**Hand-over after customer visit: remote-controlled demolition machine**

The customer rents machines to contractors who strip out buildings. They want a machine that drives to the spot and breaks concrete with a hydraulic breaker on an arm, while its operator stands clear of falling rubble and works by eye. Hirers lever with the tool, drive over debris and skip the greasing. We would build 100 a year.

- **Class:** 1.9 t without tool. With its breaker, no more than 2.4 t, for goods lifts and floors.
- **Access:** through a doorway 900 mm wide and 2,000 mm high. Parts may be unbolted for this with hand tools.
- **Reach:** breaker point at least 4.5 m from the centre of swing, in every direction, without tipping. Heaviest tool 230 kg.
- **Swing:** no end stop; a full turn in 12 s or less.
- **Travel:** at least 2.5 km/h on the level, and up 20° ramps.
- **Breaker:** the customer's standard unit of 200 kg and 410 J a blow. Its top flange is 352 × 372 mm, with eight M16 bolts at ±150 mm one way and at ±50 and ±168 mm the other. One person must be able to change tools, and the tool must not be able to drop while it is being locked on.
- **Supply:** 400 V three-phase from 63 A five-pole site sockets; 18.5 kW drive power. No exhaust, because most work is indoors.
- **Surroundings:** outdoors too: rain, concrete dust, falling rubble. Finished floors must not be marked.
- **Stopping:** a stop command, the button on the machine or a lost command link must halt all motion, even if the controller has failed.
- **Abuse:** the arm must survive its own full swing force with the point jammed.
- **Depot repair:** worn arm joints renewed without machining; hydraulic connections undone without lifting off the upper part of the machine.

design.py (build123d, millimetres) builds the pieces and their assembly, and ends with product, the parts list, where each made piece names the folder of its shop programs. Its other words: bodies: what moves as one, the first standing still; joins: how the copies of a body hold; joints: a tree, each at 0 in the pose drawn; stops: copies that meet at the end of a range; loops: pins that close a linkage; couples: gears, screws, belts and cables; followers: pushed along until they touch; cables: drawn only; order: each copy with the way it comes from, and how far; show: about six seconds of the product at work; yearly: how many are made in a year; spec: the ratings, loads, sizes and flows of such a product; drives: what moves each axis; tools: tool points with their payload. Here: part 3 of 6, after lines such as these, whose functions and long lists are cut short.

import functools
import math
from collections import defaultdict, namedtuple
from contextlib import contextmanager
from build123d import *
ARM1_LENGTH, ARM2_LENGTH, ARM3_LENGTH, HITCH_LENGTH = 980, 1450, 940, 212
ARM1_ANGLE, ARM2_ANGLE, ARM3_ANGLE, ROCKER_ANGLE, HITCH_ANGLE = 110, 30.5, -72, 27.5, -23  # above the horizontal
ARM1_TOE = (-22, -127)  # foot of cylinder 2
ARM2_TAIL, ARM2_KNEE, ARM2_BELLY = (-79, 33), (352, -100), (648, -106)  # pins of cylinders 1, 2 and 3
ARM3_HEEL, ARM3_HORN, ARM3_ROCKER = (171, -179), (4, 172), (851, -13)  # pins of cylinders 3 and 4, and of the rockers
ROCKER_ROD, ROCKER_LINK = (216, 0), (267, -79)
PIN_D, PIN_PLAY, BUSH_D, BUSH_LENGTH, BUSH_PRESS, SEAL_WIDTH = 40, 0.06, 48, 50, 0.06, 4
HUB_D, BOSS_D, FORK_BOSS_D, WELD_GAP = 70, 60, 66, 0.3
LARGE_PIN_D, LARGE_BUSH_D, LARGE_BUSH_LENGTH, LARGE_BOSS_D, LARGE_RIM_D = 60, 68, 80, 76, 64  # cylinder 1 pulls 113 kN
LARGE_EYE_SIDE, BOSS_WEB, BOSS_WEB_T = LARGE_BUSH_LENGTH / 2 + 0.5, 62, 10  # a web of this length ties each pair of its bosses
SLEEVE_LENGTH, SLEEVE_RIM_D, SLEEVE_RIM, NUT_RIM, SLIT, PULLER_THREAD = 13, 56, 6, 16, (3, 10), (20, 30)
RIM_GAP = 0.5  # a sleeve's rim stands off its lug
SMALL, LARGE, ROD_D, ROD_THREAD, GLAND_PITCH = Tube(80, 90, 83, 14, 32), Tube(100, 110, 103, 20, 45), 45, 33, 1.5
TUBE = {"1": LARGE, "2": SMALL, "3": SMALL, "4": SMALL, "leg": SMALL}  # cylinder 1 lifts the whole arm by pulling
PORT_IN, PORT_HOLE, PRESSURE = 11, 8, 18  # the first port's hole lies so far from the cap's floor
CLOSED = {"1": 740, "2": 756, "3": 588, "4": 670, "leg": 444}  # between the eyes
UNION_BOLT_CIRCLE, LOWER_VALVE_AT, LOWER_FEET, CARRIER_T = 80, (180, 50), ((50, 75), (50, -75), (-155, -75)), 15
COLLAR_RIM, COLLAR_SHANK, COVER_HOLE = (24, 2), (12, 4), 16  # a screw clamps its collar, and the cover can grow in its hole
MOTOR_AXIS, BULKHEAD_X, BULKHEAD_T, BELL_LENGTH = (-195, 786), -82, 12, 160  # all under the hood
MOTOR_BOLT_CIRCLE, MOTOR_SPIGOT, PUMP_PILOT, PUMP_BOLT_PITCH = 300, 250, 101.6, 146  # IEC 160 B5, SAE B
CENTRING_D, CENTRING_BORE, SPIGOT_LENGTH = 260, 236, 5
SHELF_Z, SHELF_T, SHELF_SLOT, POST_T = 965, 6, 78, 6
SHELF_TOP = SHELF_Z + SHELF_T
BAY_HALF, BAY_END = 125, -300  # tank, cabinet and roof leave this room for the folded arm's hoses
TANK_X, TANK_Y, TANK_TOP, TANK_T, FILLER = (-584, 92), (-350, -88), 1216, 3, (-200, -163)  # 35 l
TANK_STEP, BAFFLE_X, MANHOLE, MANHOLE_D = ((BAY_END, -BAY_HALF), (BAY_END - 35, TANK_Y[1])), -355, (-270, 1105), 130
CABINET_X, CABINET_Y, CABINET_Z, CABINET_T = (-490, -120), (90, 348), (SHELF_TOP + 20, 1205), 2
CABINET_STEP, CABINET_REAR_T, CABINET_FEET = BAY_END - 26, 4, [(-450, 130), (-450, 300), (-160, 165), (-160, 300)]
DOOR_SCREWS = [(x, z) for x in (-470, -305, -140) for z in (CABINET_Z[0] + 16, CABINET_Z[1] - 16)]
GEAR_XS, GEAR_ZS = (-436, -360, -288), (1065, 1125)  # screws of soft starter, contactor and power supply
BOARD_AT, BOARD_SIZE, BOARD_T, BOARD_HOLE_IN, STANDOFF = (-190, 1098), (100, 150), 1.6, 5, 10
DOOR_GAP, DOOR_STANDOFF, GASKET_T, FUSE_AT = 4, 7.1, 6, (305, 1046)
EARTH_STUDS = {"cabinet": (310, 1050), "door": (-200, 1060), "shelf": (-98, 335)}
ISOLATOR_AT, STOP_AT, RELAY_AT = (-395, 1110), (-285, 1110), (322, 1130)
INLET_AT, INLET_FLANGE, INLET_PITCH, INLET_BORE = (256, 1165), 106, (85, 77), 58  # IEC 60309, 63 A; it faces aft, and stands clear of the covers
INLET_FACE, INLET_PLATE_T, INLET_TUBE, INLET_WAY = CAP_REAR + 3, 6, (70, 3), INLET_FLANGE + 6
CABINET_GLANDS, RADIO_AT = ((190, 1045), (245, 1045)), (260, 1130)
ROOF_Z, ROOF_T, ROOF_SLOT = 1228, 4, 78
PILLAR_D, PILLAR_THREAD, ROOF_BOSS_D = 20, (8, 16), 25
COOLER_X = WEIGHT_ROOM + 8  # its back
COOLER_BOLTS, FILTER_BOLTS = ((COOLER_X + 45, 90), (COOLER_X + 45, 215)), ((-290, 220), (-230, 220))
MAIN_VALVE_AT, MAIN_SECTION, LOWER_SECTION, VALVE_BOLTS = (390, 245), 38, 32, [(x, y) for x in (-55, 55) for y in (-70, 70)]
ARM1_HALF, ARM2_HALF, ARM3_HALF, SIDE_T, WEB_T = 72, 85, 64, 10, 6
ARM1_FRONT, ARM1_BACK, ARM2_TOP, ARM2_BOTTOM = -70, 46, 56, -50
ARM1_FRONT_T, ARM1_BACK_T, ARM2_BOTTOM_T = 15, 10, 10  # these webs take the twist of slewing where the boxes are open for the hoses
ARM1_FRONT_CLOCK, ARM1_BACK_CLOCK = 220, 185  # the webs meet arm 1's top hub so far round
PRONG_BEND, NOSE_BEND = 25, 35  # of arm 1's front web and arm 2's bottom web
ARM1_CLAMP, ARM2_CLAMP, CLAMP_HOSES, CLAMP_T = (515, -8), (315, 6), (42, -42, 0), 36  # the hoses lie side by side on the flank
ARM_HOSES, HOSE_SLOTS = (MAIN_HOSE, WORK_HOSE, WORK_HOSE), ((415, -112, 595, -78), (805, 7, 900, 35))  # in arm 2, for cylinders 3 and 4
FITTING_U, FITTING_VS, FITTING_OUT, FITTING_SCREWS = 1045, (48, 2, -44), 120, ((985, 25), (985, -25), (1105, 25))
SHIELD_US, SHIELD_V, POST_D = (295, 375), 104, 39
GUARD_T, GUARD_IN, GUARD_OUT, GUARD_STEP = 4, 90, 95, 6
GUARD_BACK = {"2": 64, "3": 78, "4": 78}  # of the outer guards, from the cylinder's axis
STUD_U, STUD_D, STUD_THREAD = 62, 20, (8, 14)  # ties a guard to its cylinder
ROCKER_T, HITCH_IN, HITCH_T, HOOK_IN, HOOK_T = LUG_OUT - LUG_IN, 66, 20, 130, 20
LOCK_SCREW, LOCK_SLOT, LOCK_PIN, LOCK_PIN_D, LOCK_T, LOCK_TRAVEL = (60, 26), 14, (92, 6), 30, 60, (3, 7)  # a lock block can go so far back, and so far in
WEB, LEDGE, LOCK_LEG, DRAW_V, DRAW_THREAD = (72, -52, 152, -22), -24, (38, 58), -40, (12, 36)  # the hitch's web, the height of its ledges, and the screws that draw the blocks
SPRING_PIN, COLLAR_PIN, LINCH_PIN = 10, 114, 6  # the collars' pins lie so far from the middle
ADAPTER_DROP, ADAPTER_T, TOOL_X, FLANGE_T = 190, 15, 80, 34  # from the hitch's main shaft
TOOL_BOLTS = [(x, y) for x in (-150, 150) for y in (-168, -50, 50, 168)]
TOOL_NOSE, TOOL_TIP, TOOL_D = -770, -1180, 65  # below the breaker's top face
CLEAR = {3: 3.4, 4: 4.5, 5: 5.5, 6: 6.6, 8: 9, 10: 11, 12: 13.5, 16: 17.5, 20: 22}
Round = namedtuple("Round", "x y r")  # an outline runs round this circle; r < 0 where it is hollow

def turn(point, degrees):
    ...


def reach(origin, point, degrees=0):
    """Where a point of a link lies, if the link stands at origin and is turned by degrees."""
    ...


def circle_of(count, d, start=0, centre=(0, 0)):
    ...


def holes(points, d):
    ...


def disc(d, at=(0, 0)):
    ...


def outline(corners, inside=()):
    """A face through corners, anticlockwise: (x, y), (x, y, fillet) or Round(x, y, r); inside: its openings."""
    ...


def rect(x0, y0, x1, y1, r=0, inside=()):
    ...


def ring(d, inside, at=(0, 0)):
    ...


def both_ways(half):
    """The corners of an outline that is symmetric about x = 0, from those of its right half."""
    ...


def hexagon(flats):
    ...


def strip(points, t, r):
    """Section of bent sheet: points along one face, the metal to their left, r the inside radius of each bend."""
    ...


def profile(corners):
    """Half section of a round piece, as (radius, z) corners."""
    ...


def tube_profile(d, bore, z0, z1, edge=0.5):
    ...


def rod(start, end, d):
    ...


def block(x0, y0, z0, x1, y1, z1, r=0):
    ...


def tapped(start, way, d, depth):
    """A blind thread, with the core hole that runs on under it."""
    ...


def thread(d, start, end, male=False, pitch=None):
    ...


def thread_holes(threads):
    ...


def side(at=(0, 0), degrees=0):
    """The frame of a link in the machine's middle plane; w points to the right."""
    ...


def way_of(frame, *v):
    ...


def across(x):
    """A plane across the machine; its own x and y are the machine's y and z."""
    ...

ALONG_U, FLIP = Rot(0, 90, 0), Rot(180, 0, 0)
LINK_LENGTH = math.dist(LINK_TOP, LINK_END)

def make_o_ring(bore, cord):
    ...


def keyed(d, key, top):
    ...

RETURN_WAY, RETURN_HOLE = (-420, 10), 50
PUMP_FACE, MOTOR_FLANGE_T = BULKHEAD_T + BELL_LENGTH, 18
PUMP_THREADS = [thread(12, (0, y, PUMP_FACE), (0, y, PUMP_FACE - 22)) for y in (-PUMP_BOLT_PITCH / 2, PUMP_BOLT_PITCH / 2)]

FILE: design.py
FLANGE_BOLTS = circle_of(4, MOTOR_BOLT_CIRCLE, 45)
BELL_THREADS = PUMP_THREADS + [thread(16, (*at, BULKHEAD_T), (*at, BULKHEAD_T + 26)) for at in FLANGE_BOLTS]


def make_motor():
    """IEC frame 160, B5 flange: finned stator, fan cowl and terminal box."""
    fins = [turn(c, 12 * k) for k in range(30) for c in ((126, -3), (143, -2), (143, 2), (126, 3))]
    with BuildPart() as p:
        flange = [(MOTOR_SPIGOT / 2, SPIGOT_LENGTH), (MOTOR_SPIGOT / 2, 0), (175, 0), (175, -MOTOR_FLANGE_T), (120, -MOTOR_FLANGE_T), (120, -360), (141, -360), (141, -476, 25), (0, -476)]
        revolve(profile([(0, -350), (80, -350), (80, -40), (22.5, -40), (22.5, SPIGOT_LENGTH), *flange][::-1]))
        extrude(Pos(0, 0, -90) * Face(outline(fins).outer_wire(), [disc(220).outer_wire()]), -270)
        add(block(115, -65, -215, 205, 65, -85, 10))
        extrude(holes(FLANGE_BOLTS, 18.5), -MOTOR_FLANGE_T, mode=Mode.SUBTRACT)
    return p.part


def make_motor_rotor():
    with BuildPart() as p:
        revolve(profile([(0, -349), (79.5, -349), (79.5, -41), (22.47, -41), (22.47, 6), (0, 6)]))
        extrude(Pos(0, 0, 6) * keyed(42, 12, 24), 104)
    return p.part


COUPLING_THREADS = [thread(10, (0, 21, 70), (0, 40, 70))]


def make_coupling():
    with BuildPart() as p:
        revolve(profile([(0, 50), (40, 50), (40, 92), (48, 92), (48, 132), (32, 132), (32, 162), (0, 162)]))
        extrude(keyed(42.02, 12.02, 24.3), 111, mode=Mode.SUBTRACT)
        extrude(Pos(0, 0, 125) * keyed(25.42, 6.37, 15.6), 40, mode=Mode.SUBTRACT)
        add(rod((0, 0, 70), COUPLING_THREADS[0]["to"], 10), mode=Mode.SUBTRACT)
    return p.part


def make_centring_ring():
    """Lies loose in the bulkhead, and carries the motor's spigot through to the bell housing's recess."""
    outer, recess, spigot, bore = CENTRING_D / 2, (MOTOR_SPIGOT + 0.04) / 2, (MOTOR_SPIGOT - 0.04) / 2, CENTRING_BORE / 2
    shoulder, end, floor = BULKHEAD_T - 0.3, BULKHEAD_T + SPIGOT_LENGTH, SPIGOT_LENGTH + 0.5
    with BuildPart() as p:
        outside = [(outer, 0), (outer, shoulder), (spigot, shoulder), (spigot, end - 0.5), (spigot - 0.5, end)]
        revolve(profile([*outside, (bore, end), (bore, floor), (recess, floor), (recess, 0.5), (recess + 0.5, 0)]))
    return p.part


def make_bell_housing():
    with BuildPart() as p:
        wall = [(120, BULKHEAD_T + 6), (128, BULKHEAD_T + 6), (128, BULKHEAD_T + 14), (84, PUMP_FACE - 24), (84, PUMP_FACE), (PUMP_PILOT / 2, PUMP_FACE), (PUMP_PILOT / 2, PUMP_FACE - 8), (60, PUMP_FACE - 8), (76, PUMP_FACE - 30)]
        revolve(profile(wall))
        extrude(Pos(0, 0, BULKHEAD_T) * rect(-134, -134, 134, 134, 22, [disc(240)]), 14)
        extrude(Pos(0, 0, BULKHEAD_T) * disc(MOTOR_SPIGOT), SPIGOT_LENGTH + 1, mode=Mode.SUBTRACT)
        add([rod(t["from"], (0, t["from"][1], PUMP_FACE - 30), 26) for t in PUMP_THREADS] + [rod(t["from"], t["to"], 32) for t in BELL_THREADS[2:]])
        add(thread_holes(BELL_THREADS), mode=Mode.SUBTRACT)
    return p.part


def make_pump():
    """45 cm3 load-sensing piston pump; z = 0 on its flange."""
    ears = [Round(0, PUMP_BOLT_PITCH / 2, 16), Round(0, 0, 60), Round(0, -PUMP_BOLT_PITCH / 2, 16), Round(0, 0, 60)]
    with BuildPart() as p:
        extrude(outline(ears, holes([t["from"][:2] for t in PUMP_THREADS], CLEAR[12])), 14)
        add([rod((0, 0, -7), (0, 0, 0), PUMP_PILOT - 0.06), block(-62, -56, 14, 62, 56, 150, 28), block(-72, -56, 150, 72, 56, 205, 14), block(-95, -20, 60, -55, 30, 190, 6)])
        add([rod((0, 0, -7), (0, 0, 180), 30), rod((0, 0, 50), (0, 0, 140), 86)], mode=Mode.SUBTRACT)
    return p.part


def make_pump_shaft():
    with BuildPart() as p:
        extrude(Pos(0, 0, -8) * keyed(25.4, 6.35, 15.4), -38)
        add([rod((0, 0, -8), (0, 0, 179.9), 29.94), rod((0, 0, 50.1), (0, 0, 139.9), 84)])
    return p.part


VALVE_THREADS = [thread(12, (x, y, 0), (x, y, 22)) for x, y in VALVE_BOLTS]


TOP_A, TOP_B, FLANK = -28, 28, -72  # where a port stands across its block
VALVE_TOP, VALVE_BASE, SHORT_NECK, LONG_NECK = 125, 26, 28, 56  # a long elbow leads its hose past the port beside it
MAIN_SECTIONS = {name: 72 - MAIN_SECTION * (k + 0.5) for k, name in enumerate(("cylinder 2", "cylinder 4", "cylinder 1", "slew", "other tools", "cylinder 3", "breaker"))}
LOWER_SECTIONS = {name: 20 - LOWER_SECTION * (k + 0.5) for k, name in enumerate(("left track", "rear left leg", "front left leg", "front right leg", "rear right leg", "right track"))}
ARM_SECTIONS = ("breaker", "cylinder 3", "other tools")  # their B hoses cross to the right of the arm
# The inlet blocks take the pump's oil and give it back; the main one passes both on to the union, and the higher load signal to the pump.
MAIN_PORTS = {"P": (-210, FLANK), "P on": (-242, FLANK), "T back": (-274, FLANK), "T": (-208, TOP_B), "LS in": (-240, TOP_A), "LS": (-240, TOP_B)}
LOWER_PORTS = {"P": (58, TOP_A, SHORT_NECK), "T": (38, TOP_B, LONG_NECK), "LS": (33, TOP_A, SHORT_NECK)}
MAIN_PORTS |= {f"{name} {way}": (x, y) for name, x in MAIN_SECTIONS.items() for way, y in (("A", TOP_A), ("B", FLANK if name in ARM_SECTIONS else TOP_B))}
LOWER_PORTS |= {f"{name} {way}": (x, y, LONG_NECK if ("front" in name) == (way == "A") else SHORT_NECK) for name, x in LOWER_SECTIONS.items() for way, y in (("A", TOP_A), ("B", TOP_B))}


def valve_port(x, y, neck=SHORT_NECK, clock=None):
    """z points out of the port, or with a clock out of its elbow."""
    top = Pos(x, y, VALVE_TOP + neck)
    return Pos(x, y, 45) * Rot(90, 0, 0) if y == FLANK else top if clock is None else top * Rot(0, 0, clock) * Pos(11, 0, -13) * ALONG_U


def valve_bank(base, inlet, sections, width, ports, bores):
    """Inlet block and working sections side by side along x, each section with its solenoid actuator."""
    with BuildPart() as p:
        add([block(base, -88, 0, 72, 88, VALVE_BASE, 8), block(inlet[0], -62, VALVE_BASE, inlet[1], 62, VALVE_TOP, 4)])
        for x in sections.values():
            add([block(x - width / 2, -62, VALVE_BASE, x + width / 2, 62, VALVE_TOP, 3), block(x + 2 - width / 2, 62, 45, x - 2 + width / 2, 115, 120, 4)])
        for at in ports.values():
            extrude(valve_port(*at) * hexagon(22), -(at[2] if at[2:] else SHORT_NECK))
        add(bores, mode=Mode.SUBTRACT)
    return p.part


def make_main_valve():
    return valve_bank(-72, (-292, -194), MAIN_SECTIONS, MAIN_SECTION, MAIN_PORTS, thread_holes(VALVE_THREADS))


def make_lower_valve():
    """It hangs by three feet, ports down."""
    return valve_bank(min(LOWER_SECTIONS.values()) - LOWER_SECTION / 2, (20, 72), LOWER_SECTIONS, LOWER_SECTION, LOWER_PORTS, [rod((*at, 0), (*at, VALVE_BASE), CLEAR[12]) for at in LOWER_FEET])


COOLER_THREADS = [thread(8, (x, y, SHELF_Z), (x, y, SHELF_Z - 18)) for x, y in COOLER_BOLTS]
FILTER_THREADS = [thread(8, (x, y, SHELF_Z), (x, y, SHELF_Z - 18)) for x, y in FILTER_BOLTS]


def make_cooler():
    """Bar-and-plate core with its fan, hung under the shelf."""
    with BuildPart() as p:
        x = COOLER_X
        add([block(x, 40, 650, x + 70, 330, SHELF_Z), block(x + 70, 50, 670, x + 93, 320, 935), rod((x + 93, 185, 800), (x + 128, 185, 800), 250), rod((x + 128, 185, 800), (x + 163, 185, 800), 95)])
        add([block(x, 48 + 14 * k, 675, x + 8, 57 + 14 * k, 930) for k in range(20)] + thread_holes(COOLER_THREADS), mode=Mode.SUBTRACT)
    return p.part


def make_filter():
    x, y = (FILTER_BOLTS[0][0] + FILTER_BOLTS[1][0]) / 2, FILTER_BOLTS[0][1]
    with BuildPart() as p:
        add([block(x - 55, y - 45, SHELF_Z - 60, x + 55, y + 45, SHELF_Z, 12), Pos(x, y) * Solid.revolve(profile([(0, 715), (48, 715, 14), (48, SHELF_Z - 60), (0, SHELF_Z - 60)]), 360, Axis.Z)])
        add(thread_holes(FILTER_THREADS), mode=Mode.SUBTRACT)
    return p.part


TANK_FLOOR = SHELF_TOP + ROOF_Z - TANK_TOP  # it stands on four bosses like that for the roof
TANK_HEIGHT = TANK_TOP - TANK_FLOOR - 2 * TANK_T
TANK_PORTS = {"suction": (-235, 1028), "switch": (-235, 1100), "glass": (-235, 1170), "drain": (-308, 1012), "pump leak": (-308, 1085), "lower leak": (-308, 1150)}
RETURN_Z, SOCKET_THREAD, SUCTION_THREAD, SOCKET_LENGTH = TANK_FLOOR + 100, 30, 42, 14
MANHOLE_SCREWS, MANHOLE_RIM, MANHOLE_RING_T, MANHOLE_T, MANHOLE_GASKET = circle_of(8, MANHOLE_D + 28, 22.5), MANHOLE_D + 52, 12, 4, (2, 1.6)  # gasket: free, squeezed
TANK_INNER_WALL = [(TANK_X[1] - TANK_T, TANK_STEP[0][1]), *TANK_STEP, (TANK_X[0] + TANK_T, TANK_Y[1])]


def tank_plate(openings):
    """Stands 2 proud of the walls, for the weld."""
    (x0, x1), (y0, y1), ((near, narrow), (far, _)) = TANK_X, TANK_Y, TANK_STEP
    with BuildPart() as p:
        extrude(outline([(x0 - 2, y0 - 2, 8), (x1 + 2, y0 - 2, 8), (x1 + 2, narrow + 2), (near + 2, narrow + 2), (far + 2, y1 + 2), (x0 - 2, y1 + 2)], openings), TANK_T)
    return p.part


def make_tank_top():
    return tank_plate([disc(48, FILLER)])


def make_tank_bottom():
    return tank_plate([])


def make_tank_outer_wall():
    """Rear, flank and front."""
    (x0, x1), (y0, y1) = TANK_X, TANK_Y
    with BuildPart() as p:
        extrude(Pos(0, 0, TANK_FLOOR + TANK_T) * strip([(x0, y1), (x0, y0), (x1, y0), (x1, TANK_STEP[0][1])], TANK_T, 2 * TANK_T), TANK_HEIGHT)
        add([rod((x1 - TANK_T, *at), (x1, *at), SUCTION_THREAD if name == "suction" else SOCKET_THREAD) for name, at in TANK_PORTS.items()], mode=Mode.SUBTRACT)
        add(rod((MANHOLE[0], y0, MANHOLE[1]), (MANHOLE[0], y0 + TANK_T, MANHOLE[1]), MANHOLE_D - 8), mode=Mode.SUBTRACT)
    return p.part


def make_tank_inner_wall():
    with BuildPart() as p:
        extrude(Pos(0, 0, TANK_FLOOR + TANK_T) * strip(TANK_INNER_WALL, TANK_T, 2 * TANK_T), TANK_HEIGHT)
        add(rod((RETURN_WAY[0], TANK_Y[1] - TANK_T, RETURN_Z), (RETURN_WAY[0], TANK_Y[1], RETURN_Z), SOCKET_THREAD), mode=Mode.SUBTRACT)
    return p.part


def make_tank_baffle():
    """Stands out from the inner wall, so that the returning oil goes round it and sheds its air."""
    with BuildPart() as p:
        extrude(rect(TANK_Y[0] + 75, TANK_FLOOR + TANK_T, TANK_Y[1] - TANK_T, TANK_TOP - 25), TANK_T)
    return p.part


def make_manhole_ring():
    """Welded on the wall, which closes its threads."""
    with BuildPart() as p:
        extrude(ring(MANHOLE_RIM, [disc(MANHOLE_D), *holes(MANHOLE_SCREWS, 6)]), MANHOLE_RING_T)
    return p.part


def make_manhole_gasket():
    with BuildPart() as p:
        extrude(ring(MANHOLE_RIM, [disc(MANHOLE_D), *holes(MANHOLE_SCREWS, CLEAR[6])]), MANHOLE_GASKET[0] / 2, both=True)
    return p.part


def make_manhole_cover():
    with BuildPart() as p:
        extrude(ring(MANHOLE_RIM, holes(MANHOLE_SCREWS, CLEAR[6])), MANHOLE_T)
    return p.part


def make_strainer():
    """Screws in from outside, and draws from well inside the tank."""
    with BuildPart() as p:
        add([rod((0, 0, -220), (0, 0, 0), SUCTION_THREAD - 4), rod((0, 0, 0), (0, 0, SOCKET_LENGTH), SUCTION_THREAD)])
        extrude(Pos(0, 0, SOCKET_LENGTH) * hexagon(50), 14)
    return p.part


def make_sight_glass():
    with BuildPart() as p:
        extrude(disc(SOCKET_THREAD), SOCKET_LENGTH)
        extrude(Pos(0, 0, SOCKET_LENGTH) * hexagon(36), 9)
        extrude(Pos(0, 0, SOCKET_LENGTH + 9) * disc(22), -3, mode=Mode.SUBTRACT)
    return p.part


NECK_HEIGHT, NECK_THREAD, NECK_SCREW = 62, 56, 16


def make_filler_neck():
    r = NECK_THREAD / 2
    with BuildPart() as p:
        screw = [(r - 2, NECK_HEIGHT - 21), (r - 2, NECK_HEIGHT - NECK_SCREW), (r, NECK_HEIGHT - NECK_SCREW), (r, NECK_HEIGHT - 1.5), (r - 1.5, NECK_HEIGHT)]
        revolve(profile([(22, 0), (31, 0), (31, NECK_HEIGHT - 21), *screw, (22, NECK_HEIGHT)]))
    return p.part


def make_breather():
    with BuildPart() as p:
        revolve(profile([(NECK_THREAD / 2, -21), (36, -21), (36, -2), (41, 0), (41, 30, 3), (0, 30), (0, 1), (NECK_THREAD / 2, 1)]))
    return p.part


def make_tank_boss():
    with BuildPart() as p:
        extrude(ring(ROOF_BOSS_D, [disc(8)]), ROOF_Z - TANK_TOP)
    return p.part


def make_tank_socket(d):
    with BuildPart() as p:
        revolve(tube_profile(d + 14, d, 0, SOCKET_LENGTH, 1))
    return p.part


def make_drain_plug():
    with BuildPart() as p:
        extrude(disc(SOCKET_THREAD), SOCKET_LENGTH)
        extrude(Pos(0, 0, SOCKET_LENGTH) * disc(SOCKET_THREAD + 6), 4)
        extrude(Pos(0, 0, SOCKET_LENGTH + 4) * hexagon(17), -9, mode=Mode.SUBTRACT)
    return p.part


def make_level_switch():
    with BuildPart() as p:
        add([rod((0, 0, -90), (0, 0, 0), 22), rod((0, 0, 0), (0, 0, SOCKET_LENGTH), SOCKET_THREAD), rod((0, 0, 24), (0, 0, 42), 26)])
        extrude(Pos(0, 0, SOCKET_LENGTH) * hexagon(36), 10)
    return p.part


CABINET_LIP = 28
BOARD_HOLES = [(x * (BOARD_SIZE[0] / 2 - BOARD_HOLE_IN), y * (BOARD_SIZE[1] / 2 - BOARD_HOLE_IN)) for x in (-1, 1) for y in (-1, 1)]
INLET_HOLES = [(a * INLET_PITCH[0] / 2, b * INLET_PITCH[1] / 2) for a in (1, -1) for b in (1, -1)]
RADIO_SCREWS = [reach(RADIO_AT, (y, 0)) for y in (-35, 35)]
FUSE_SCREWS, RELAY_SCREWS = ([(at[0], at[1] + z - sum(GEAR_ZS) / 2) for z in GEAR_ZS] for at in (FUSE_AT, RELAY_AT))


def cabinet_sheet(line, bores):
    """Floor or top: a lip for the door, and a notch for the bay."""
    with BuildPart() as p:
        extrude(across(CABINET_X[0] + CABINET_T) * strip(line, CABINET_T, CABINET_T), CABINET_X[1] - CABINET_X[0] - 2 * CABINET_T)
        add(block(CABINET_STEP, 0, CABINET_Z[0], 0, BAY_HALF, CABINET_Z[1], CABINET_T), mode=Mode.SUBTRACT)
        add(bores + [rod((x, CABINET_Y[1] - 3, z), (x, CABINET_Y[1], z), DOOR_STANDOFF) for x, z in DOOR_SCREWS], mode=Mode.SUBTRACT)
    return p.part


def back_y(x):
    """The outer face of the cabinet's back, which steps aside for the bay."""
    return CABINET_Y[0] if x < CABINET_STEP else BAY_HALF


def make_cabinet_back():
    (x0, x1), (z0, z1) = CABINET_X, CABINET_Z
    back = lambda at, d: rod((at[0], back_y(at[0]), at[1]), (at[0], back_y(at[0]) + CABINET_T, at[1]), d)
    plan = [(x0 + CABINET_T, CABINET_Y[0]), (CABINET_STEP, CABINET_Y[0]), (CABINET_STEP, BAY_HALF), (x1 - CABINET_T, BAY_HALF)]
    with BuildPart() as p:
        extrude(Pos(0, 0, z0 + CABINET_T) * strip(plan, CABINET_T, CABINET_T), z1 - z0 - 2 * CABINET_T)
        add([back((x, z), CLEAR[5]) for x in GEAR_XS for z in GEAR_ZS] + [back(reach(BOARD_AT, at), CLEAR[3]) for at in BOARD_HOLES], mode=Mode.SUBTRACT)
    return p.part


def make_cabinet_top():
    (y0, y1), z1 = CABINET_Y, CABINET_Z[1]
    return cabinet_sheet([(y1, z1 - CABINET_LIP), (y1, z1), (y0, z1)], [])


def make_cabinet_floor():
    (y0, y1), z0 = CABINET_Y, CABINET_Z[0]
    return cabinet_sheet([(y0, z0), (y1, z0), (y1, z0 + CABINET_LIP)], [rod((*at, z0), (*at, z0 + CABINET_T), CLEAR[8]) for at in CABINET_FEET])


def cabinet_end(x, t, openings):
    with BuildPart() as p:
        extrude(rect(back_y(x), CABINET_Z[0], CABINET_Y[1], CABINET_Z[1], 2 * CABINET_T, openings), t)
    return p.part


def make_cabinet_rear():
    """Thicker, for it carries the inlet."""
    return cabinet_end(CABINET_X[0], CABINET_REAR_T, holes(FUSE_SCREWS, CLEAR[5]) + [disc(INLET_BORE, INLET_AT)])


def make_cabinet_front():
    bores = holes(CABINET_GLANDS, 32.4) + holes(RADIO_SCREWS + RELAY_SCREWS, CLEAR[5]) + [disc(10, reach(RADIO_AT, (0, -25))), disc(CLEAR[6], EARTH_STUDS["cabinet"])]
    return cabinet_end(CABINET_X[1], CABINET_T, bores)


CABINET_REAR = CABINET_X[0] + CABINET_T - CABINET_REAR_T
INLET_REACH = CABINET_REAR - INLET_FACE - INLET_PLATE_T


def make_inlet_tube():
    """Brings the inlet out to the rear cap's face, where a hand gets round the connector, its ring and its lid."""
    with BuildPart() as p:
        extrude(ring(INLET_TUBE[0], [disc(INLET_TUBE[0] - 2 * INLET_TUBE[1])]), INLET_REACH)
    return p.part


def inlet_flange(bores):
    return rect(-INLET_FLANGE / 2, -INLET_FLANGE / 2, INLET_FLANGE / 2, INLET_FLANGE / 2, 8, bores)


def make_inlet_plate():
    with BuildPart() as p:
        extrude(inlet_flange([disc(INLET_BORE), *holes(INLET_HOLES, 6)]), -INLET_PLATE_T)
    return p.part


def make_cabinet_door():
    with BuildPart() as p:
        bores = holes(DOOR_SCREWS, CLEAR[4] + 0.5) + holes([ISOLATOR_AT, STOP_AT], 22.4) + [disc(CLEAR[6], EARTH_STUDS["door"])]
        extrude(rect(CABINET_X[0], CABINET_Z[0], CABINET_X[1], CABINET_Z[1], 4, bores), CABINET_T)
    return p.part


def make_door_gasket():
    """Closed-cell foam, drawn free; the door comes down on its standoffs and squeezes it by a third."""
    with BuildPart() as p:
        opening = rect(CABINET_X[0] + 10, CABINET_Z[0] + CABINET_LIP, CABINET_X[1] - 10, CABINET_Z[1] - CABINET_LIP, 6)
        extrude(rect(CABINET_X[0], CABINET_Z[0], CABINET_X[1], CABINET_Z[1], 4, [opening, *holes(DOOR_SCREWS, DOOR_STANDOFF + 1)]), GASKET_T)
    return p.part


GEAR_THREADS = [thread(5, (0, y, 0), (0, y, 10)) for y in (-(GEAR_ZS[1] - GEAR_ZS[0]) / 2, (GEAR_ZS[1] - GEAR_ZS[0]) / 2)]


def switchgear(width, height, depth):
    """A housing with a row of terminals above and below."""
    with BuildPart() as p:
        add([block(-width / 2, -height / 2, 0, width / 2, height / 2, depth - 30, 2), block(-width / 2, 18 - height / 2, depth - 30, width / 2, height / 2 - 18, depth, 2)])
        terminals = [rod((x * width / 3.4, y * (height / 2 - 9), depth - 36), (x * width / 3.4, y * (height / 2 - 9), depth), 8) for x in (-1, 0, 1) for y in (-1, 1)]
        add(terminals + thread_holes(GEAR_THREADS), mode=Mode.SUBTRACT)
    return p.part


def make_soft_starter():
    return switchgear(90, 140, 170)


def make_contactor():
    return switchgear(55, 140, 130)


def make_power_supply():
    return switchgear(60, 125, 125)


def make_circuit_breaker():
    return switchgear(54, 86, 60)


def make_safety_relay():
    return switchgear(45, 90, 100)


def make_control_board():
    with BuildPart() as p:
        extrude(rect(-BOARD_SIZE[0] / 2, -BOARD_SIZE[1] / 2, BOARD_SIZE[0] / 2, BOARD_SIZE[1] / 2, 0, holes(BOARD_HOLES, 3.2)), BOARD_T)
    return p.part


def make_standoff():
    with BuildPart() as p:
        extrude(Face(hexagon(5.5).outer_wire(), [disc(3).outer_wire()]), STANDOFF)
    return p.part


PANEL_THREADS = [thread(22, (0, 0, -CABINET_T), (0, 0, -12), pitch=1)], [thread(22, (0, 0, 0), (0, 0, -12), True, 1)]


def panel_block(width, height, depth):
    """Contacts behind a 22 mm hole; z = 0 on the door's outer face."""
    with BuildPart() as p:
        add(block(-width / 2, -height / 2, -depth, width / 2, height / 2, -CABINET_T, 3))
        add(rod((0, 0, -14), (0, 0, 0), 22), mode=Mode.SUBTRACT)
    return p.part


def make_isolator():
    return panel_block(56, 64, 70)


def make_stop_contacts():
    return panel_block(32, 42, 48)


def make_isolator_handle():
    with BuildPart() as p:
        add([block(-32, -32, 0, 32, 32, 6, 5), block(-26, -7, 6, 26, 7, 26, 5), rod((0, 0, 6), (0, 0, 12), 46), rod((0, 0, -12), (0, 0, 0), 22)])
    return p.part


def make_stop_button():
    with BuildPart() as p:
        revolve(profile([(0, -12), (11, -12), (11, 0), (15, 0), (15, 10), (11, 10), (11, 16), (20, 16), (20, 27, 7), (0, 27)]))
    return p.part


INLET_T = 9
RADIO_THREADS = [thread(5, (x, 0, 0), (x, 0, 10)) for x in (-35, 35)]


def make_inlet():
    """Five poles in a shroud of 69.5 mm, on a flange with its seal."""
    with BuildPart() as p:
        extrude(inlet_flange(holes(INLET_HOLES, CLEAR[6])), INLET_T)
        add([rod((0, 0, -24), (0, 0, 0), 56), rod((0, 0, INLET_T), (0, 0, 86), 69.5)])
        add(rod((0, 0, 19), (0, 0, 86), 61.5), mode=Mode.SUBTRACT)
        add([rod((*at, 19), (*at, 82), 8) for at in circle_of(5, 36.5, 270)])
    return p.part


def make_radio():
    with BuildPart() as p:
        add([block(-55, -45, 0, 55, 45, 38, 8), rod((35, 45, 20), (35, 78, 20), 9)])
        add(thread_holes(RADIO_THREADS), mode=Mode.SUBTRACT)
    return p.part


def make_cable_gland():
    """M32; z = 0 on the wall's outer face."""
    with BuildPart() as p:
        extrude(hexagon(38), 6)
        add([rod((0, 0, -10), (0, 0, 0), 32), rod((0, 0, 6), (0, 0, 18), 35)])
        add(rod((0, 0, -10), (0, 0, 18), 24), mode=Mode.SUBTRACT)
    return p.part


def make_gland_nut():
    with BuildPart() as p:
        extrude(Pos(0, 0, -CABINET_T) * Face(hexagon(38).outer_wire(), [disc(32).outer_wire()]), -6)
    return p.part


MOUNT_THREADS = [thread(8, (0, 0, 0), (0, 0, 9)), thread(8, (0, 0, 20), (0, 0, 11))]


def make_rubber_mount():
    with BuildPart() as p:
        extrude(disc(40), CABINET_Z[0] - SHELF_TOP)
        add(thread_holes(MOUNT_THREADS), mode=Mode.SUBTRACT)
    return p.part


# ================================================================ arms
ARM1_IN, ARM2_IN, ARM3_IN = ARM1_HALF - SIDE_T, ARM2_HALF - SIDE_T, ARM3_HALF - SIDE_T
HUB_SEAT, BOSS_SEAT, FORK_SEAT = (d + WELD_GAP for d in (HUB_D, BOSS_D, FORK_BOSS_D))
CLAMP_SCREWS, TAIL_WEB_V = (-21, 21), ARM2_TOP - WEB_T / 2
TAIL_WEB_U = ARM2_TAIL[0] + math.sqrt((LARGE_BOSS_D / 2) ** 2 - (TAIL_WEB_V - BOSS_WEB_T / 2 - ARM2_TAIL[1]) ** 2)


def make_arm_1_side():
    top = (ARM1_LENGTH, 0)
    corners = [Round(0, 0, 55), Round(*ARM1_TOE, 37), (130, -80, 160), (890, -80, 90), Round(*top, 45), Round(913, 56, -42), (820, 54, 120)]  # hollow for arm 2's tail bosses
    seats = holes([(0, 0), top], HUB_SEAT) + [disc(BOSS_SEAT, ARM1_TOE)] + holes([reach(ARM1_CLAMP, (0, v)) for v in CLAMP_SCREWS], 8)
    with BuildPart() as p:
        extrude(outline(corners, seats), SIDE_T / 2, both=True)
    return p.part


def on_top_hub(clock):
    return reach((ARM1_LENGTH, 0), (HUB_SEAT / 2, 0), clock)


def make_arm_1_front():
    """The inner hoses come out through its notch, between two prongs. Their inner edges meet the top hub, and the weld fills the vee outside."""
    tip = reach(on_top_hub(ARM1_FRONT_CLOCK), (0, -ARM1_FRONT_T), PRONG_BEND)
    bend = (tip[0] - (tip[1] - ARM1_FRONT) / math.tan(math.radians(PRONG_BEND)), ARM1_FRONT)
    notch = outline(both_ways([(20, 745, 22), (32, 825, 250), (32, ARM1_LENGTH)]))
    with BuildPart() as p:
        extrude(strip([(85, ARM1_FRONT), bend, tip], ARM1_FRONT_T, 3 * ARM1_FRONT_T), ARM1_IN, both=True)
        extrude([FLAT * Rot(0, 0, -90) * f for f in (notch, *holes([(-22, 520), (22, 520)], 9))], ARM1_FRONT, mode=Mode.SUBTRACT)
    return p.part


def make_arm_1_back():
    """Bent away from cylinder 1, which dips in between the flanks when the arm folds, and welded to the top hub."""
    with BuildPart() as p:
        extrude(strip([on_top_hub(ARM1_BACK_CLOCK), (450, ARM1_BACK), (40, ARM1_BACK)], ARM1_BACK_T, 3 * ARM1_BACK_T), ARM1_IN, both=True)
    return p.part


def make_arm_2_side():
    end = (ARM2_LENGTH, 0)
    belly = [(-10, -58, 60), (190, -96, 300), (335, -158, 80), (680, -160, 60), (880, -80, 500)]
    corners = [Round(*ARM2_TAIL, LARGE_BOSS_D / 2 + 8), *belly, Round(*end, 62), (190, 66, 400), (-5, 59, 80)]
    seats = holes([(0, 0), end], FORK_SEAT) + holes([ARM2_KNEE, ARM2_BELLY], BOSS_SEAT) + [disc(LARGE_BOSS_D + WELD_GAP, ARM2_TAIL)] + [rect(*slot, (slot[3] - slot[1] - 1) / 2) for slot in HOSE_SLOTS]
    taps = holes([reach(ARM2_CLAMP, (0, v)) for v in CLAMP_SCREWS], 8) + holes(FITTING_SCREWS, 10)
    with BuildPart() as p:
        extrude(outline(corners, seats + taps), SIDE_T / 2, both=True)
    return p.part


def make_arm_2_top():
    with BuildPart() as p:
        extrude(rect(TAIL_WEB_U + BOSS_WEB, -ARM2_IN, 1360, ARM2_IN, 0, holes([(u, 0) for u in SHIELD_US], CLEAR[8])), WEB_T)
    return p.part


def make_arm_2_bottom():
    """Closes the box before arm 3: its inner edge meets the top web, and the weld fills the vee outside."""
    bend, angle = (1215, ARM2_BOTTOM), math.radians(NOSE_BEND)
    nose = (ARM2_TOP - WEB_T - ARM2_BOTTOM - ARM2_BOTTOM_T * math.cos(angle)) / math.sin(angle)
    with BuildPart() as p:
        extrude(strip([(155, ARM2_BOTTOM), bend, reach(bend, (nose, 0), NOSE_BEND)], ARM2_BOTTOM_T, 3 * ARM2_BOTTOM_T), ARM2_IN, both=True)
    return p.part


def make_arm_3_side():
    tip = (ARM3_LENGTH, 0)
    corners = [Round(0, 0, 58), (70, -130, 200), Round(*ARM3_HEEL, 42), (350, -74, 260), (850, -72, 150), Round(*tip, 46), (290, 50, 420), Round(*ARM3_HORN, 45)]
    with BuildPart() as p:
        extrude(outline(corners, holes([(0, 0), tip, ARM3_ROCKER], HUB_SEAT) + holes([ARM3_HEEL, ARM3_HORN], BOSS_SEAT)), SIDE_T / 2, both=True)
    return p.part


def make_arm_3_back():
    with BuildPart() as p:
        extrude(strip([(795, 41), (285, 44), (130, 104)], WEB_T, 300), ARM3_IN, both=True)
    return p.part


def make_arm_3_belly():
    with BuildPart() as p:
        extrude(strip([(250, -138), (346, -67), (810, -65)], WEB_T, 200), ARM3_IN, both=True)
    return p.part


def guard(half, back, start, end, edge, ear=38, tip=0, opening=None):
    """A channel along x that rides on the pin at the origin. Its web lies back from the axis, between start and end; its flanks reach to edge."""
    section = strip(both_ways([(half, -60), (half, back)]), GUARD_T, 2 * GUARD_T)
    low = back - 3 * GUARD_T - 2
    corners = [Round(0, 0, ear), (ear + 45, edge, 30), (end + tip, edge, 8), (end, low), (end, back + 5), (start, back + 5), (start, low)]
    with BuildPart() as p:
        extrude(Pos(-100, 0, 0) * Rot(0, 90, 0) * section, end + 200)
        extrude(outline(corners, [disc(PIN_D + 0.3)]), half + 5, both=True, mode=Mode.INTERSECT)
        if opening:
            extrude(Pos(0, back, 0) * Rot(90, 0, 0) * opening, GUARD_T, mode=Mode.SUBTRACT)
    return p.part


GUARD_SCREW = disc(CLEAR[8], (STUD_U, 0))


def make_guard_2_outer():
    return guard(GUARD_OUT, GUARD_BACK["2"], 48, 615, -12, tip=25, opening=GUARD_SCREW)


def make_guard_2_inner():
    """Notched for the other guard's stud."""
    return guard(GUARD_IN, GUARD_BACK["2"] - GUARD_STEP, 125, 720, -8, 36, opening=rect(CLOSED["2"] - STUD_U - STUD_D, -STUD_D, 750, STUD_D, 15))


def make_guard_3_outer():
    return guard(GUARD_OUT, GUARD_BACK["3"], -10, 540, -12, opening=GUARD_SCREW)


def make_guard_3_inner():
    return guard(GUARD_IN, GUARD_BACK["3"] - GUARD_STEP, 48, 500, -8, 36)


def make_guard_4_inner():
    return guard(GUARD_IN, GUARD_BACK["4"] - GUARD_STEP, -50, 510, -14, 40, opening=GUARD_SCREW)


def make_guard_4_outer():
    return guard(GUARD_OUT, GUARD_BACK["4"], 50, 596, -17, opening=GUARD_SCREW)


# Each stud's foot and top, from the cylinder's axis.
STUDS = {f"Guard {kind} stud": (SMALL.outside / 2, back - GUARD_T - GUARD_STEP * (kind == "4")) for kind, back in GUARD_BACK.items()}
STUDS["Rod stud"] = (ROD_D - PIN_PLAY) / 2, GUARD_BACK["4"] - GUARD_T

def make_stud(name):
    """Welded on a barrel or a rod."""
    length = STUDS[name][1] - STUDS[name][0]
    with BuildPart() as p:
        extrude(disc(STUD_D), length)
        add(tapped((0, 0, length), (0, 0, -1), *STUD_THREAD), mode=Mode.SUBTRACT)
    return p.part


def make_hose_clamp():
    """It guides three hoses along x, side by side, and lets them slide; it stands on z = 0."""
    with BuildPart() as p:
        add(block(-24, -62, 0, 24, 62, CLAMP_T, 3))
        add([rod((-30, v, CLAMP_T / 2), (30, v, CLAMP_T / 2), d + 4) for v, d in zip(CLAMP_HOSES, ARM_HOSES)], mode=Mode.SUBTRACT)
        add([rod((0, v, 0), (0, v, CLAMP_T), CLEAR[8]) for v in CLAMP_SCREWS], mode=Mode.SUBTRACT)
    return p.part


FITTING_TOP = 78


def make_fitting_plate():
    with BuildPart() as p:
        extrude(rect(960, -62, 1130, FITTING_TOP, 6, holes(FITTING_SCREWS, CLEAR[10])), 3, both=True)
    return p.part


def make_fitting_wall():
    """Its x runs outward from the arm's middle."""
    with BuildPart() as p:
        extrude(outline([(ARM2_HALF + 6, -62), (150, -62, 12), (150, FITTING_TOP), (ARM2_HALF + 6, FITTING_TOP)], holes([(FITTING_OUT, v) for v in FITTING_VS], 24)), 6, both=True)
    return p.part


def make_fitting_shield():
    with BuildPart() as p:
        extrude(rect(928, -43, 1250, 43, 10), 4)
    return p.part


def make_coupler():
    """Bulkhead union with a flat-face coupling; z = 0 on the wall."""
    with BuildPart() as p:
        revolve(profile([(7, -70), (10, -70), (10, -16), (12, -16), (12, 0), (12, 38), (17, 38), (17, 85, 2), (13, 85), (13, 125), (7, 125)]))
        extrude([Pos(0, 0, z) * Face(hexagon(32).outer_wire(), [disc(20).outer_wire()]) for z in (0, 88)], 16)
    return p.part


def make_hose_shield():
    with BuildPart() as p:
        extrude(strip([(SHIELD_US[0] - 30, SHIELD_V), (SHIELD_US[1] + 45, SHIELD_V), (SHIELD_US[1] + 45, SHIELD_V + 55)], 4, 8), 150, both=True)
        add([rod((u, SHIELD_V, 0), (u, SHIELD_V + 4, 0), CLEAR[8]) for u in SHIELD_US], mode=Mode.SUBTRACT)
    return p.part


def make_shield_post():
    with BuildPart() as p:
        revolve(profile([(CLEAR[8] / 2, 0), (POST_D / 2, 0), (POST_D / 2, SHIELD_V - ARM2_TOP), (CLEAR[8] / 2, SHIELD_V - ARM2_TOP)]))
        chamfer(p.edges().filter_by(GeomType.CIRCLE).sort_by(SortBy.RADIUS)[-2:], 1)
    return p.part


# ================================================================ tilt linkage, hitch and tool
def make_rocker():
    with BuildPart() as p:
        corners = [Round(0, 0, 38), Round(100, -74, -83), Round(*ROCKER_LINK, 40), Round(*ROCKER_ROD, 40), (110, 84, 130)]
        extrude(outline(corners, holes([(0, 0), ROCKER_ROD, ROCKER_LINK], PIN_D)), ROCKER_T / 2, both=True)
    return p.part


def make_link_bar():
    with BuildPart() as p:
        extrude(rect(0, -24, LINK_LENGTH, 24), 40, both=True)
        extrude(holes([(0, 0), (LINK_LENGTH, 0)], HUB_SEAT), 40, both=True, mode=Mode.SUBTRACT)
    return p.part


def make_hitch_side():
    with BuildPart() as p:
        corners = [Round(0, 0, 40), Round(HITCH_LENGTH, 0, 42)]
        extrude(outline(corners, holes([(0, 0), (HITCH_LENGTH, 0)], BUSH_D) + [disc(12, LOCK_SCREW), disc(LOCK_PIN_D, LOCK_PIN)]), HITCH_T / 2, both=True)
        extrude(rect(WEB[0] - WELD_GAP, WEB[1], WEB[2] + WELD_GAP, WEB[3]), HITCH_T, both=True, mode=Mode.SUBTRACT)
    return p.part


def make_hitch_bush():
    """Hardened steel, for the locked tool presses the shafts hard against it, and they hardly turn in it."""
    with BuildPart() as p:
        revolve(tube_profile(BUSH_D + BUSH_PRESS, PIN_D + BUSH_PRESS, 0, HITCH_T))
    return p.part


HITCH_OUT = HITCH_IN + HITCH_T
WEB_HALF, LOCK_MIDDLE = HOOK_IN - 2, HITCH_OUT + LOCK_T / 2


def hitch_web_blank():
    with BuildPart() as p:
        extrude(Pos(0, 0, WEB[1]) * rect(WEB[0], -WEB_HALF, WEB[2], WEB_HALF, 3), WEB[3] - WEB[1])
    return p.part


def make_hitch_web():
    """Its ends are the ledges on which the lock blocks slide, milled true to the shafts; their screws go into its rear edge."""
    with BuildPart() as p:
        add(hitch_web_blank())
        extrude([Pos(0, s * LOCK_MIDDLE, LEDGE) * rect(0, -LOCK_T / 2, HITCH_LENGTH, LOCK_T / 2) for s in (1, -1)], 10, mode=Mode.SUBTRACT)
        add([hole for s in (1, -1) for hole in tapped((WEB[0], s * LOCK_MIDDLE, DRAW_V), (1, 0, 0), *DRAW_THREAD)], mode=Mode.SUBTRACT)
    return p.part


COLLAR_WIDTH, COLLAR_HOLE, LOCK_OUT = HOOK_IN - HITCH_OUT - 0.5, COLLAR_PIN - HITCH_OUT, HITCH_OUT + LOCK_T


def make_shaft_collar():
    with BuildPart() as p:
        revolve(tube_profile(BOSS_D, PIN_D, 0, COLLAR_WIDTH, 1))
        add(rod((-BOSS_D, 0, COLLAR_HOLE), (BOSS_D, 0, COLLAR_HOLE), SPRING_PIN), mode=Mode.SUBTRACT)
    return p.part


def make_spring_pin():
    """ISO 8752, as it sits in its hole."""
    with BuildPart() as p:
        extrude(ring(SPRING_PIN + 0.04, [disc(6)]), BOSS_D / 2, both=True)
        extrude(rect(0, -0.5, SPRING_PIN, 0.5), BOSS_D / 2, both=True, mode=Mode.SUBTRACT)
    return p.part


HORNS, SEAT_R, JAW = (84, 46), 20.5, 25  # the cradle's rear and front horn, from the front shaft; the hook's jaws reach so far past the main one
NOTCH_ROOF, NOTCH_DEPTH, NOSE_LENGTH, WEDGE, LOCK_FIT = 6, 29, 20, 10, 0.1
HOOK_HOLES, CRADLE_CAP_T = ((-72, -12), (120, -160)), 5  # the second holds the hook on the mill


def notch_roof(depth, lower=0):
    """A place on the sloping roof of the adapter's notch, in the hitch's frame."""
    return HITCH_LENGTH - HORNS[0] + depth, NOTCH_ROOF - lower - depth * math.tan(math.radians(WEDGE))


def lock_outline(stock=0):
    """Wedge, sole and the leg's front are milled."""
    root, tip, (heel, shin) = notch_roof(-LOCK_TRAVEL[1] - 4, -stock), notch_roof(NOSE_LENGTH, -stock), LOCK_LEG
    leg = [(heel, WEB[1] - 2, 4), (shin + stock, WEB[1] - 2), (shin + stock, LEDGE - stock, 7.5)]
    return outline([*leg, (tip[0], LEDGE - stock), (*tip, 4), (*root, 7.5), (root[0], 42, 6), (heel, 42, 6)])


def slot_ends(at):
    return (at[0] + LOCK_TRAVEL[0], at[1]), (at[0] - LOCK_TRAVEL[1], at[1])


def lock_slot(at, width):
    return outline([Round(*end, width / 2) for end in slot_ends(at)])


def make_lock_block():
    """A screw through its leg draws its wedge in, and with it the cradle up to the front shaft. The pin holds it down on its ledge, and the bolt clamps it."""
    with BuildPart() as p:
        extrude(lock_outline(), LOCK_T / 2, both=True)
        extrude([lock_slot(LOCK_SCREW, LOCK_SLOT), lock_slot(LOCK_PIN, LOCK_PIN_D + LOCK_FIT)], LOCK_T, both=True, mode=Mode.SUBTRACT)
        add(rod((0, DRAW_V, 0), (WEB[0], DRAW_V, 0), CLEAR[12]), mode=Mode.SUBTRACT)
    return p.part


LINCH_AT = LOCK_OUT + LINCH_PIN / 2 + 0.5


def make_lock_pin():
    """Runs through hitch and lock blocks, and keeps them on if a bolt works loose."""
    r, half = (LOCK_PIN_D - LOCK_FIT) / 2, LINCH_AT + 12
    with BuildPart() as p:
        revolve(profile([(0, -half), (r - 2, -half), (r, 2 - half), (r, half - 2), (r - 2, half), (0, half)]))
        add([rod((0, -r, w), (0, r, w), LINCH_PIN + 0.2) for w in (LINCH_AT, -LINCH_AT)], mode=Mode.SUBTRACT)
    return p.part


def make_linch_pin():
    """With a ring to pull it by, and a sprung ball that catches under the lock pin; z = 0 under its head."""
    with BuildPart() as p:
        add([rod((0, 0, -50), (0, 0, 0), LINCH_PIN), rod((0, 0, 0), (0, 0, 9), LINCH_PIN + 0.9)])
        add(Pos(0, 0, 21) * Rot(90, 0, 0) * make_o_ring(27, 3))
        add(rod((0, 0, -LOCK_PIN_D - 2), (LINCH_PIN / 2 + 0.5, 0, -LOCK_PIN_D - 2), 3))
    return p.part


def on_hitch(u, v, *fillet):
    return (*turn((u, v), HITCH_ANGLE), *fillet)


def hook_outline(stock=0):
    """Upright, with its origin on the hitch's main shaft: a hook round that shaft, open toward the cradle for the front one, so that the tool hangs before it is locked."""
    slack, face, floor = SEAT_R - PIN_D / 2, HITCH_LENGTH - HORNS[0], WEB[1] - 10
    seat = Round(*on_hitch(HITCH_LENGTH, slack), stock - SEAT_R)
    cradle = [on_hitch(HITCH_LENGTH + HORNS[1], -6, 60), on_hitch(HITCH_LENGTH + HORNS[1] - 4, 36, 14), on_hitch(HITCH_LENGTH + SEAT_R + 1, 36, 5), seat, on_hitch(HITCH_LENGTH - SEAT_R - 4, 40, 4)]
    notch = [on_hitch(face, 40, 12), on_hitch(*notch_roof(0, stock), 3), on_hitch(*notch_roof(NOTCH_DEPTH, stock), 6), on_hitch(face + NOTCH_DEPTH, LEDGE - 8, 10), on_hitch(face - 8, floor, 20)]
    jaws = [on_hitch(JAW + 3, floor, 10), on_hitch(JAW, -SEAT_R - 3, 8), Round(*on_hitch(slack, 0), stock - SEAT_R), on_hitch(JAW, SEAT_R + 1, 4), on_hitch(JAW, 44, 10)]
    back = [(26, 52, 12), (34, 68, 8), (24, 92, 16), (-60, 88, 50), (-112, -50, 150)]
    return outline([(-80, -ADAPTER_DROP), (228, -ADAPTER_DROP), *cradle, *notch, *jaws, *back], holes(HOOK_HOLES, 9))


def make_adapter_hook():
    """Its two seats and the notch's roof are milled."""
    with BuildPart() as p:
        extrude(hook_outline(), HOOK_T / 2, both=True)
    return p.part


def make_cradle_cap():
    """Closes the cradle's outer side; its origin lies on the front shaft."""
    with BuildPart() as p:
        extrude(outline([(36, 30, 10), (-42, 30, 10), Round(-3, -4, 41)]), CRADLE_CAP_T / 2, both=True)
    return p.part


TOOL_HOSE = (-25, 174)


def tool_flange(grow):
    """Notched at each side for the hoses."""
    half, notch = 176 + grow, [(TOOL_HOSE[0] + 62, 186 + grow), (TOOL_HOSE[0] + 62, 138 + 3 * grow, 12), (TOOL_HOSE[0] - 40, 138 + 3 * grow, 12), (TOOL_HOSE[0] - 40, 186 + grow)]
    left = [(half, 186 + grow, 10), *notch, (-half, 186 + grow, 10)]
    return outline(left + [(x, -y, *r) for x, y, *r in left[::-1]], holes(TOOL_BOLTS, CLEAR[16]))


def make_adapter_plate():
    with BuildPart() as p:
        extrude(tool_flange(5), ADAPTER_T)
    return p.part


def make_breaker():
    """One-piece body; z = 0 on its top face."""
    waist = lambda z, x, y, r=14: Pos(0, 0, z) * rect(-x, -y, x, y, r)
    with BuildPart() as p:
        extrude(tool_flange(0), -FLANGE_T)
        rows = [(-FLANGE_T, 84, 90), (-110, 82, 86), (-430, 78, 82), (-460, 75, 76), (-660, 75, 76), (-675, 82, 86), (TOOL_NOSE, 82, 86)]
        loft([waist(*row) for row in rows], ruled=True)
        ports = outline([(-95, -195, 20), (-50, -240, 20), (30, -180, 14), (30, -138, 10), (-95, -138, 10)])
        extrude(side() * ports, 116, both=True)
        extrude(side() * outline([(-130, -FLANGE_T), (-130, -130), (-150, -250, 20), (-75, -330), (-75, -FLANGE_T)]), 58, both=True)
        extrude(side() * outline([(-70, -680), (-70, -500), (-104, -560, 25), (-104, -620, 25)]), 62, both=True)
        extrude(side() * outline([(-70, -320), (-104, -320, 20), (-84, -470, 200), (-96, -540), (-70, -540)]), 50, both=True)
        add([Pos(0, s * 96, -162) * ALONG_U * Solid.revolve(profile([(0, 0), (22, 0), (22, 78, 14), (0, 78)]), 360, Axis.Z) for s in (1, -1)])
        add([rod((-165, 0, -175), (-100, 0, -175), 150), rod((0, 0, TOOL_NOSE - 26), (0, 0, TOOL_NOSE), 100), rod((-88, -66, -592), (-88, 66, -592), 18)])
        add([Pos(-165, y, z) * Rot(0, -90, 0) * Solid.extrude(hexagon(17), (0, 0, 7)) for y, z in circle_of(8, 120, 22.5, (0, -175))])
        plugs = [rod((76, -22, -122), (90, -22, -122), 28), rod((75, 0, -226), (90, 0, -226), 28)]
        plugs += [rod((x, s * 110, z), (x, s * 120, z), 20) for x, z in ((-72, -165), (-42, -200), (5, -162)) for s in (1, -1)]
        add(plugs + [rod((0, 0, TOOL_NOSE - 30), (0, 0, -520), TOOL_D)], mode=Mode.SUBTRACT)
        extrude([across(60) * rect(y - 9, -622, y + 9, -566, 8.5) for y in (-44, 44)], 30, mode=Mode.SUBTRACT)
        extrude([Pos(x, s * 101, -138) * hexagon(24) for x in (TOOL_HOSE[0] - 18, TOOL_HOSE[0] + 38) for s in (1, -1)], 26)
    return p.part


def make_point():
    with BuildPart() as p:
        r = TOOL_D / 2 - 0.05
        revolve(profile([(0, TOOL_TIP), (3, TOOL_TIP), (r, TOOL_TIP + 110), (r, -520), (0, -520)]))
    return p.part


# ================================================================ putting it together
# Each call of put() places one copy, and notes its body, its joins and its step in the order of assembly.
# Screws without a lock nut get medium thread lock, but for those of covers and lamps and those in the cabinet.
places, bodies = defaultdict(list), defaultdict(list, chassis=[])
joins, order, joints, stops, loops, couples, followers, drives, cables = ([] for _ in range(9))
open_groups = [order]
UP, DOWN, AHEAD, ASTERN, LEFT, RIGHT = (0, 0, 1), (0, 0, -1), (1, 0, 0), (-1, 0, 0), (0, 1, 0), (0, -1, 0)
HERE, FLAT = Location(), Rot(-90, 0, 0)  # FLAT lays a plate across a link


def listed(v):
    return [round(c, 4) for c in Vector(v)]


def place(piece, body, at):
    places[piece].append(at)
    bodies[body].append(f"{piece}-{len(places[piece])}")
    return bodies[body][-1]


def step(names, way, travel, **how):
    moves = {"from": listed(way), "travel": travel} if open_groups[-1] else {}
    open_groups[-1].append({"put": names, **(how or moves)})


def put(piece, body, at, way=None, travel=250, path=None, **joined):
    """One copy; it comes in from the side that way points to, or from that of its own +z."""
    name = place(piece, body, at)
    joins.extend([name, other, kind] for kind, others in joined.items() for other in ([others] if isinstance(others, str) else others))
    step([name], way or way_of(at, 0, 0, 1), travel, **({"path": path} if path else {}))
    return name


def screws(piece, body, frames, room=0):
    """Screws that go in along their axes: side by side, or, where there is only so much room, one at a time."""
    names = [place(piece, body, at) for at in frames]
    for together in [[name] for name in names] if room else [names]:
        step(together, way_of(frames[0], 0, 0, 1), room or int(piece.rpartition("x")[2]) + 5)
    return names


@contextmanager
def group(name, way=UP, travel=400, **how):
    open_groups.append([])
    yield
    steps = open_groups.pop()
    order.append({"group": name, "steps": steps})
    step(["@" + name], way, travel, **how)


def hinge(name, on, moves, frame, span=None, **more):
    joints.append({"name": name, "type": "hinge", "on": on, "moves": moves, "at": listed(frame.position), "axis": listed(way_of(frame, 0, 0, 1))})
    joints[-1].update({"range": list(span)} if span else {}, **more)


def drive(joint, by, rated, peak, speed, brake=True):
    drives.append({"joint": joint, "by": list(by), "rated": rated, "peak": peak, "speed": speed, "brake": brake})


def bush_hub(body, seat, frame, length):
    """A bush and a dust seal in each end of a hub."""
    for end in (frame, frame * FLIP):
        put("Bush", body, end * Pos(0, 0, length / 2 - SEAL_WIDTH - BUSH_LENGTH), travel=70, press=seat)
        put("Dust seal", body, end * Pos(0, 0, length / 2 - SEAL_WIDTH), travel=20, press=seat)


def grease(body, frame, r):
    """A nipple in a round face of this radius, on the frame's x."""
    put("Grease nipple", body, frame * Pos(r, 0, 0) * ALONG_U, travel=10)


def lock_nuts(d, body, frames, travel=25):
    step([place(f"Lock nut M{d}", body, at) for at in frames], way_of(frames[0], 0, 0, 1), travel)


def screw_cover(body, seat):
    """A collar and its screw; seat lies on the steel under the cover."""
    put("Cover collar", body, seat, travel=10)
    screws("Button screw M8x20" if body == "turret" else "Button screw M8x16", body, [seat * Pos(0, 0, COLLAR_SHANK[1] + COLLAR_RIM[1])])


def weld_bosses(piece, body, frame, start, flanks):
    """A boss in the right flank and one in the left."""
    return [put(piece, body, end * Pos(0, 0, start), travel=80, weld=flank) for end, flank in zip((frame, frame * FLIP), flanks)]


def pin_up(body, frame, half=GUARD_IN):
    """An expanding pin with its sleeves and bolts."""
    put("Arm pin" if half == GUARD_IN else "Long arm pin", body, frame, travel=2 * half + 5)
    for end in (frame, frame * FLIP):
        put("Cone sleeve", body, end * Pos(0, 0, half + RIM_GAP), travel=25)
        screws("Bolt M16x35", body, [end * Pos(0, 0, half + RIM_GAP + SLEEVE_RIM)])


def pin_through(body, frame):
    """A large expanding pin; the head of its one bolt lies on the frame's +z."""
    rim = frame * Pos(0, 0, GUARD_IN + RIM_GAP)
    put("Large pin", body, frame, travel=2 * GUARD_IN + 5)
    put("Cone nut", body, frame * FLIP * Pos(0, 0, GUARD_IN + RIM_GAP), travel=25)
    put("Large cone sleeve", body, rim, travel=25)
    screws("Bolt M16x200", body, [rim * Pos(0, 0, SLEEVE_RIM)])


OIL_FLOW, LEG_FLOW = 500000, 330000  # mm3/s: half of the pump's 62 l/min for an arm cylinder, 20 l/min for a leg
Ram = namedtuple("Ram", "frame length barrel rod ports")


def rating(kind):
    """Pull and push in N at 18 MPa, and speed in mm/s."""
    annulus, full = (math.pi / 4 * (TUBE[kind].bore ** 2 - d**2) for d in (ROD_D, 0))
    return round(PRESSURE * annulus, -2), round(PRESSURE * full, -2), round((LEG_FLOW if kind == "leg" else OIL_FLOW) / full)


def barrel_name(kind):
    return "Leg barrel" if kind == "leg" else f"Barrel {kind}"


def rod_name(kind):
    return "Leg rod" if kind == "leg" else f"Rod {kind}"
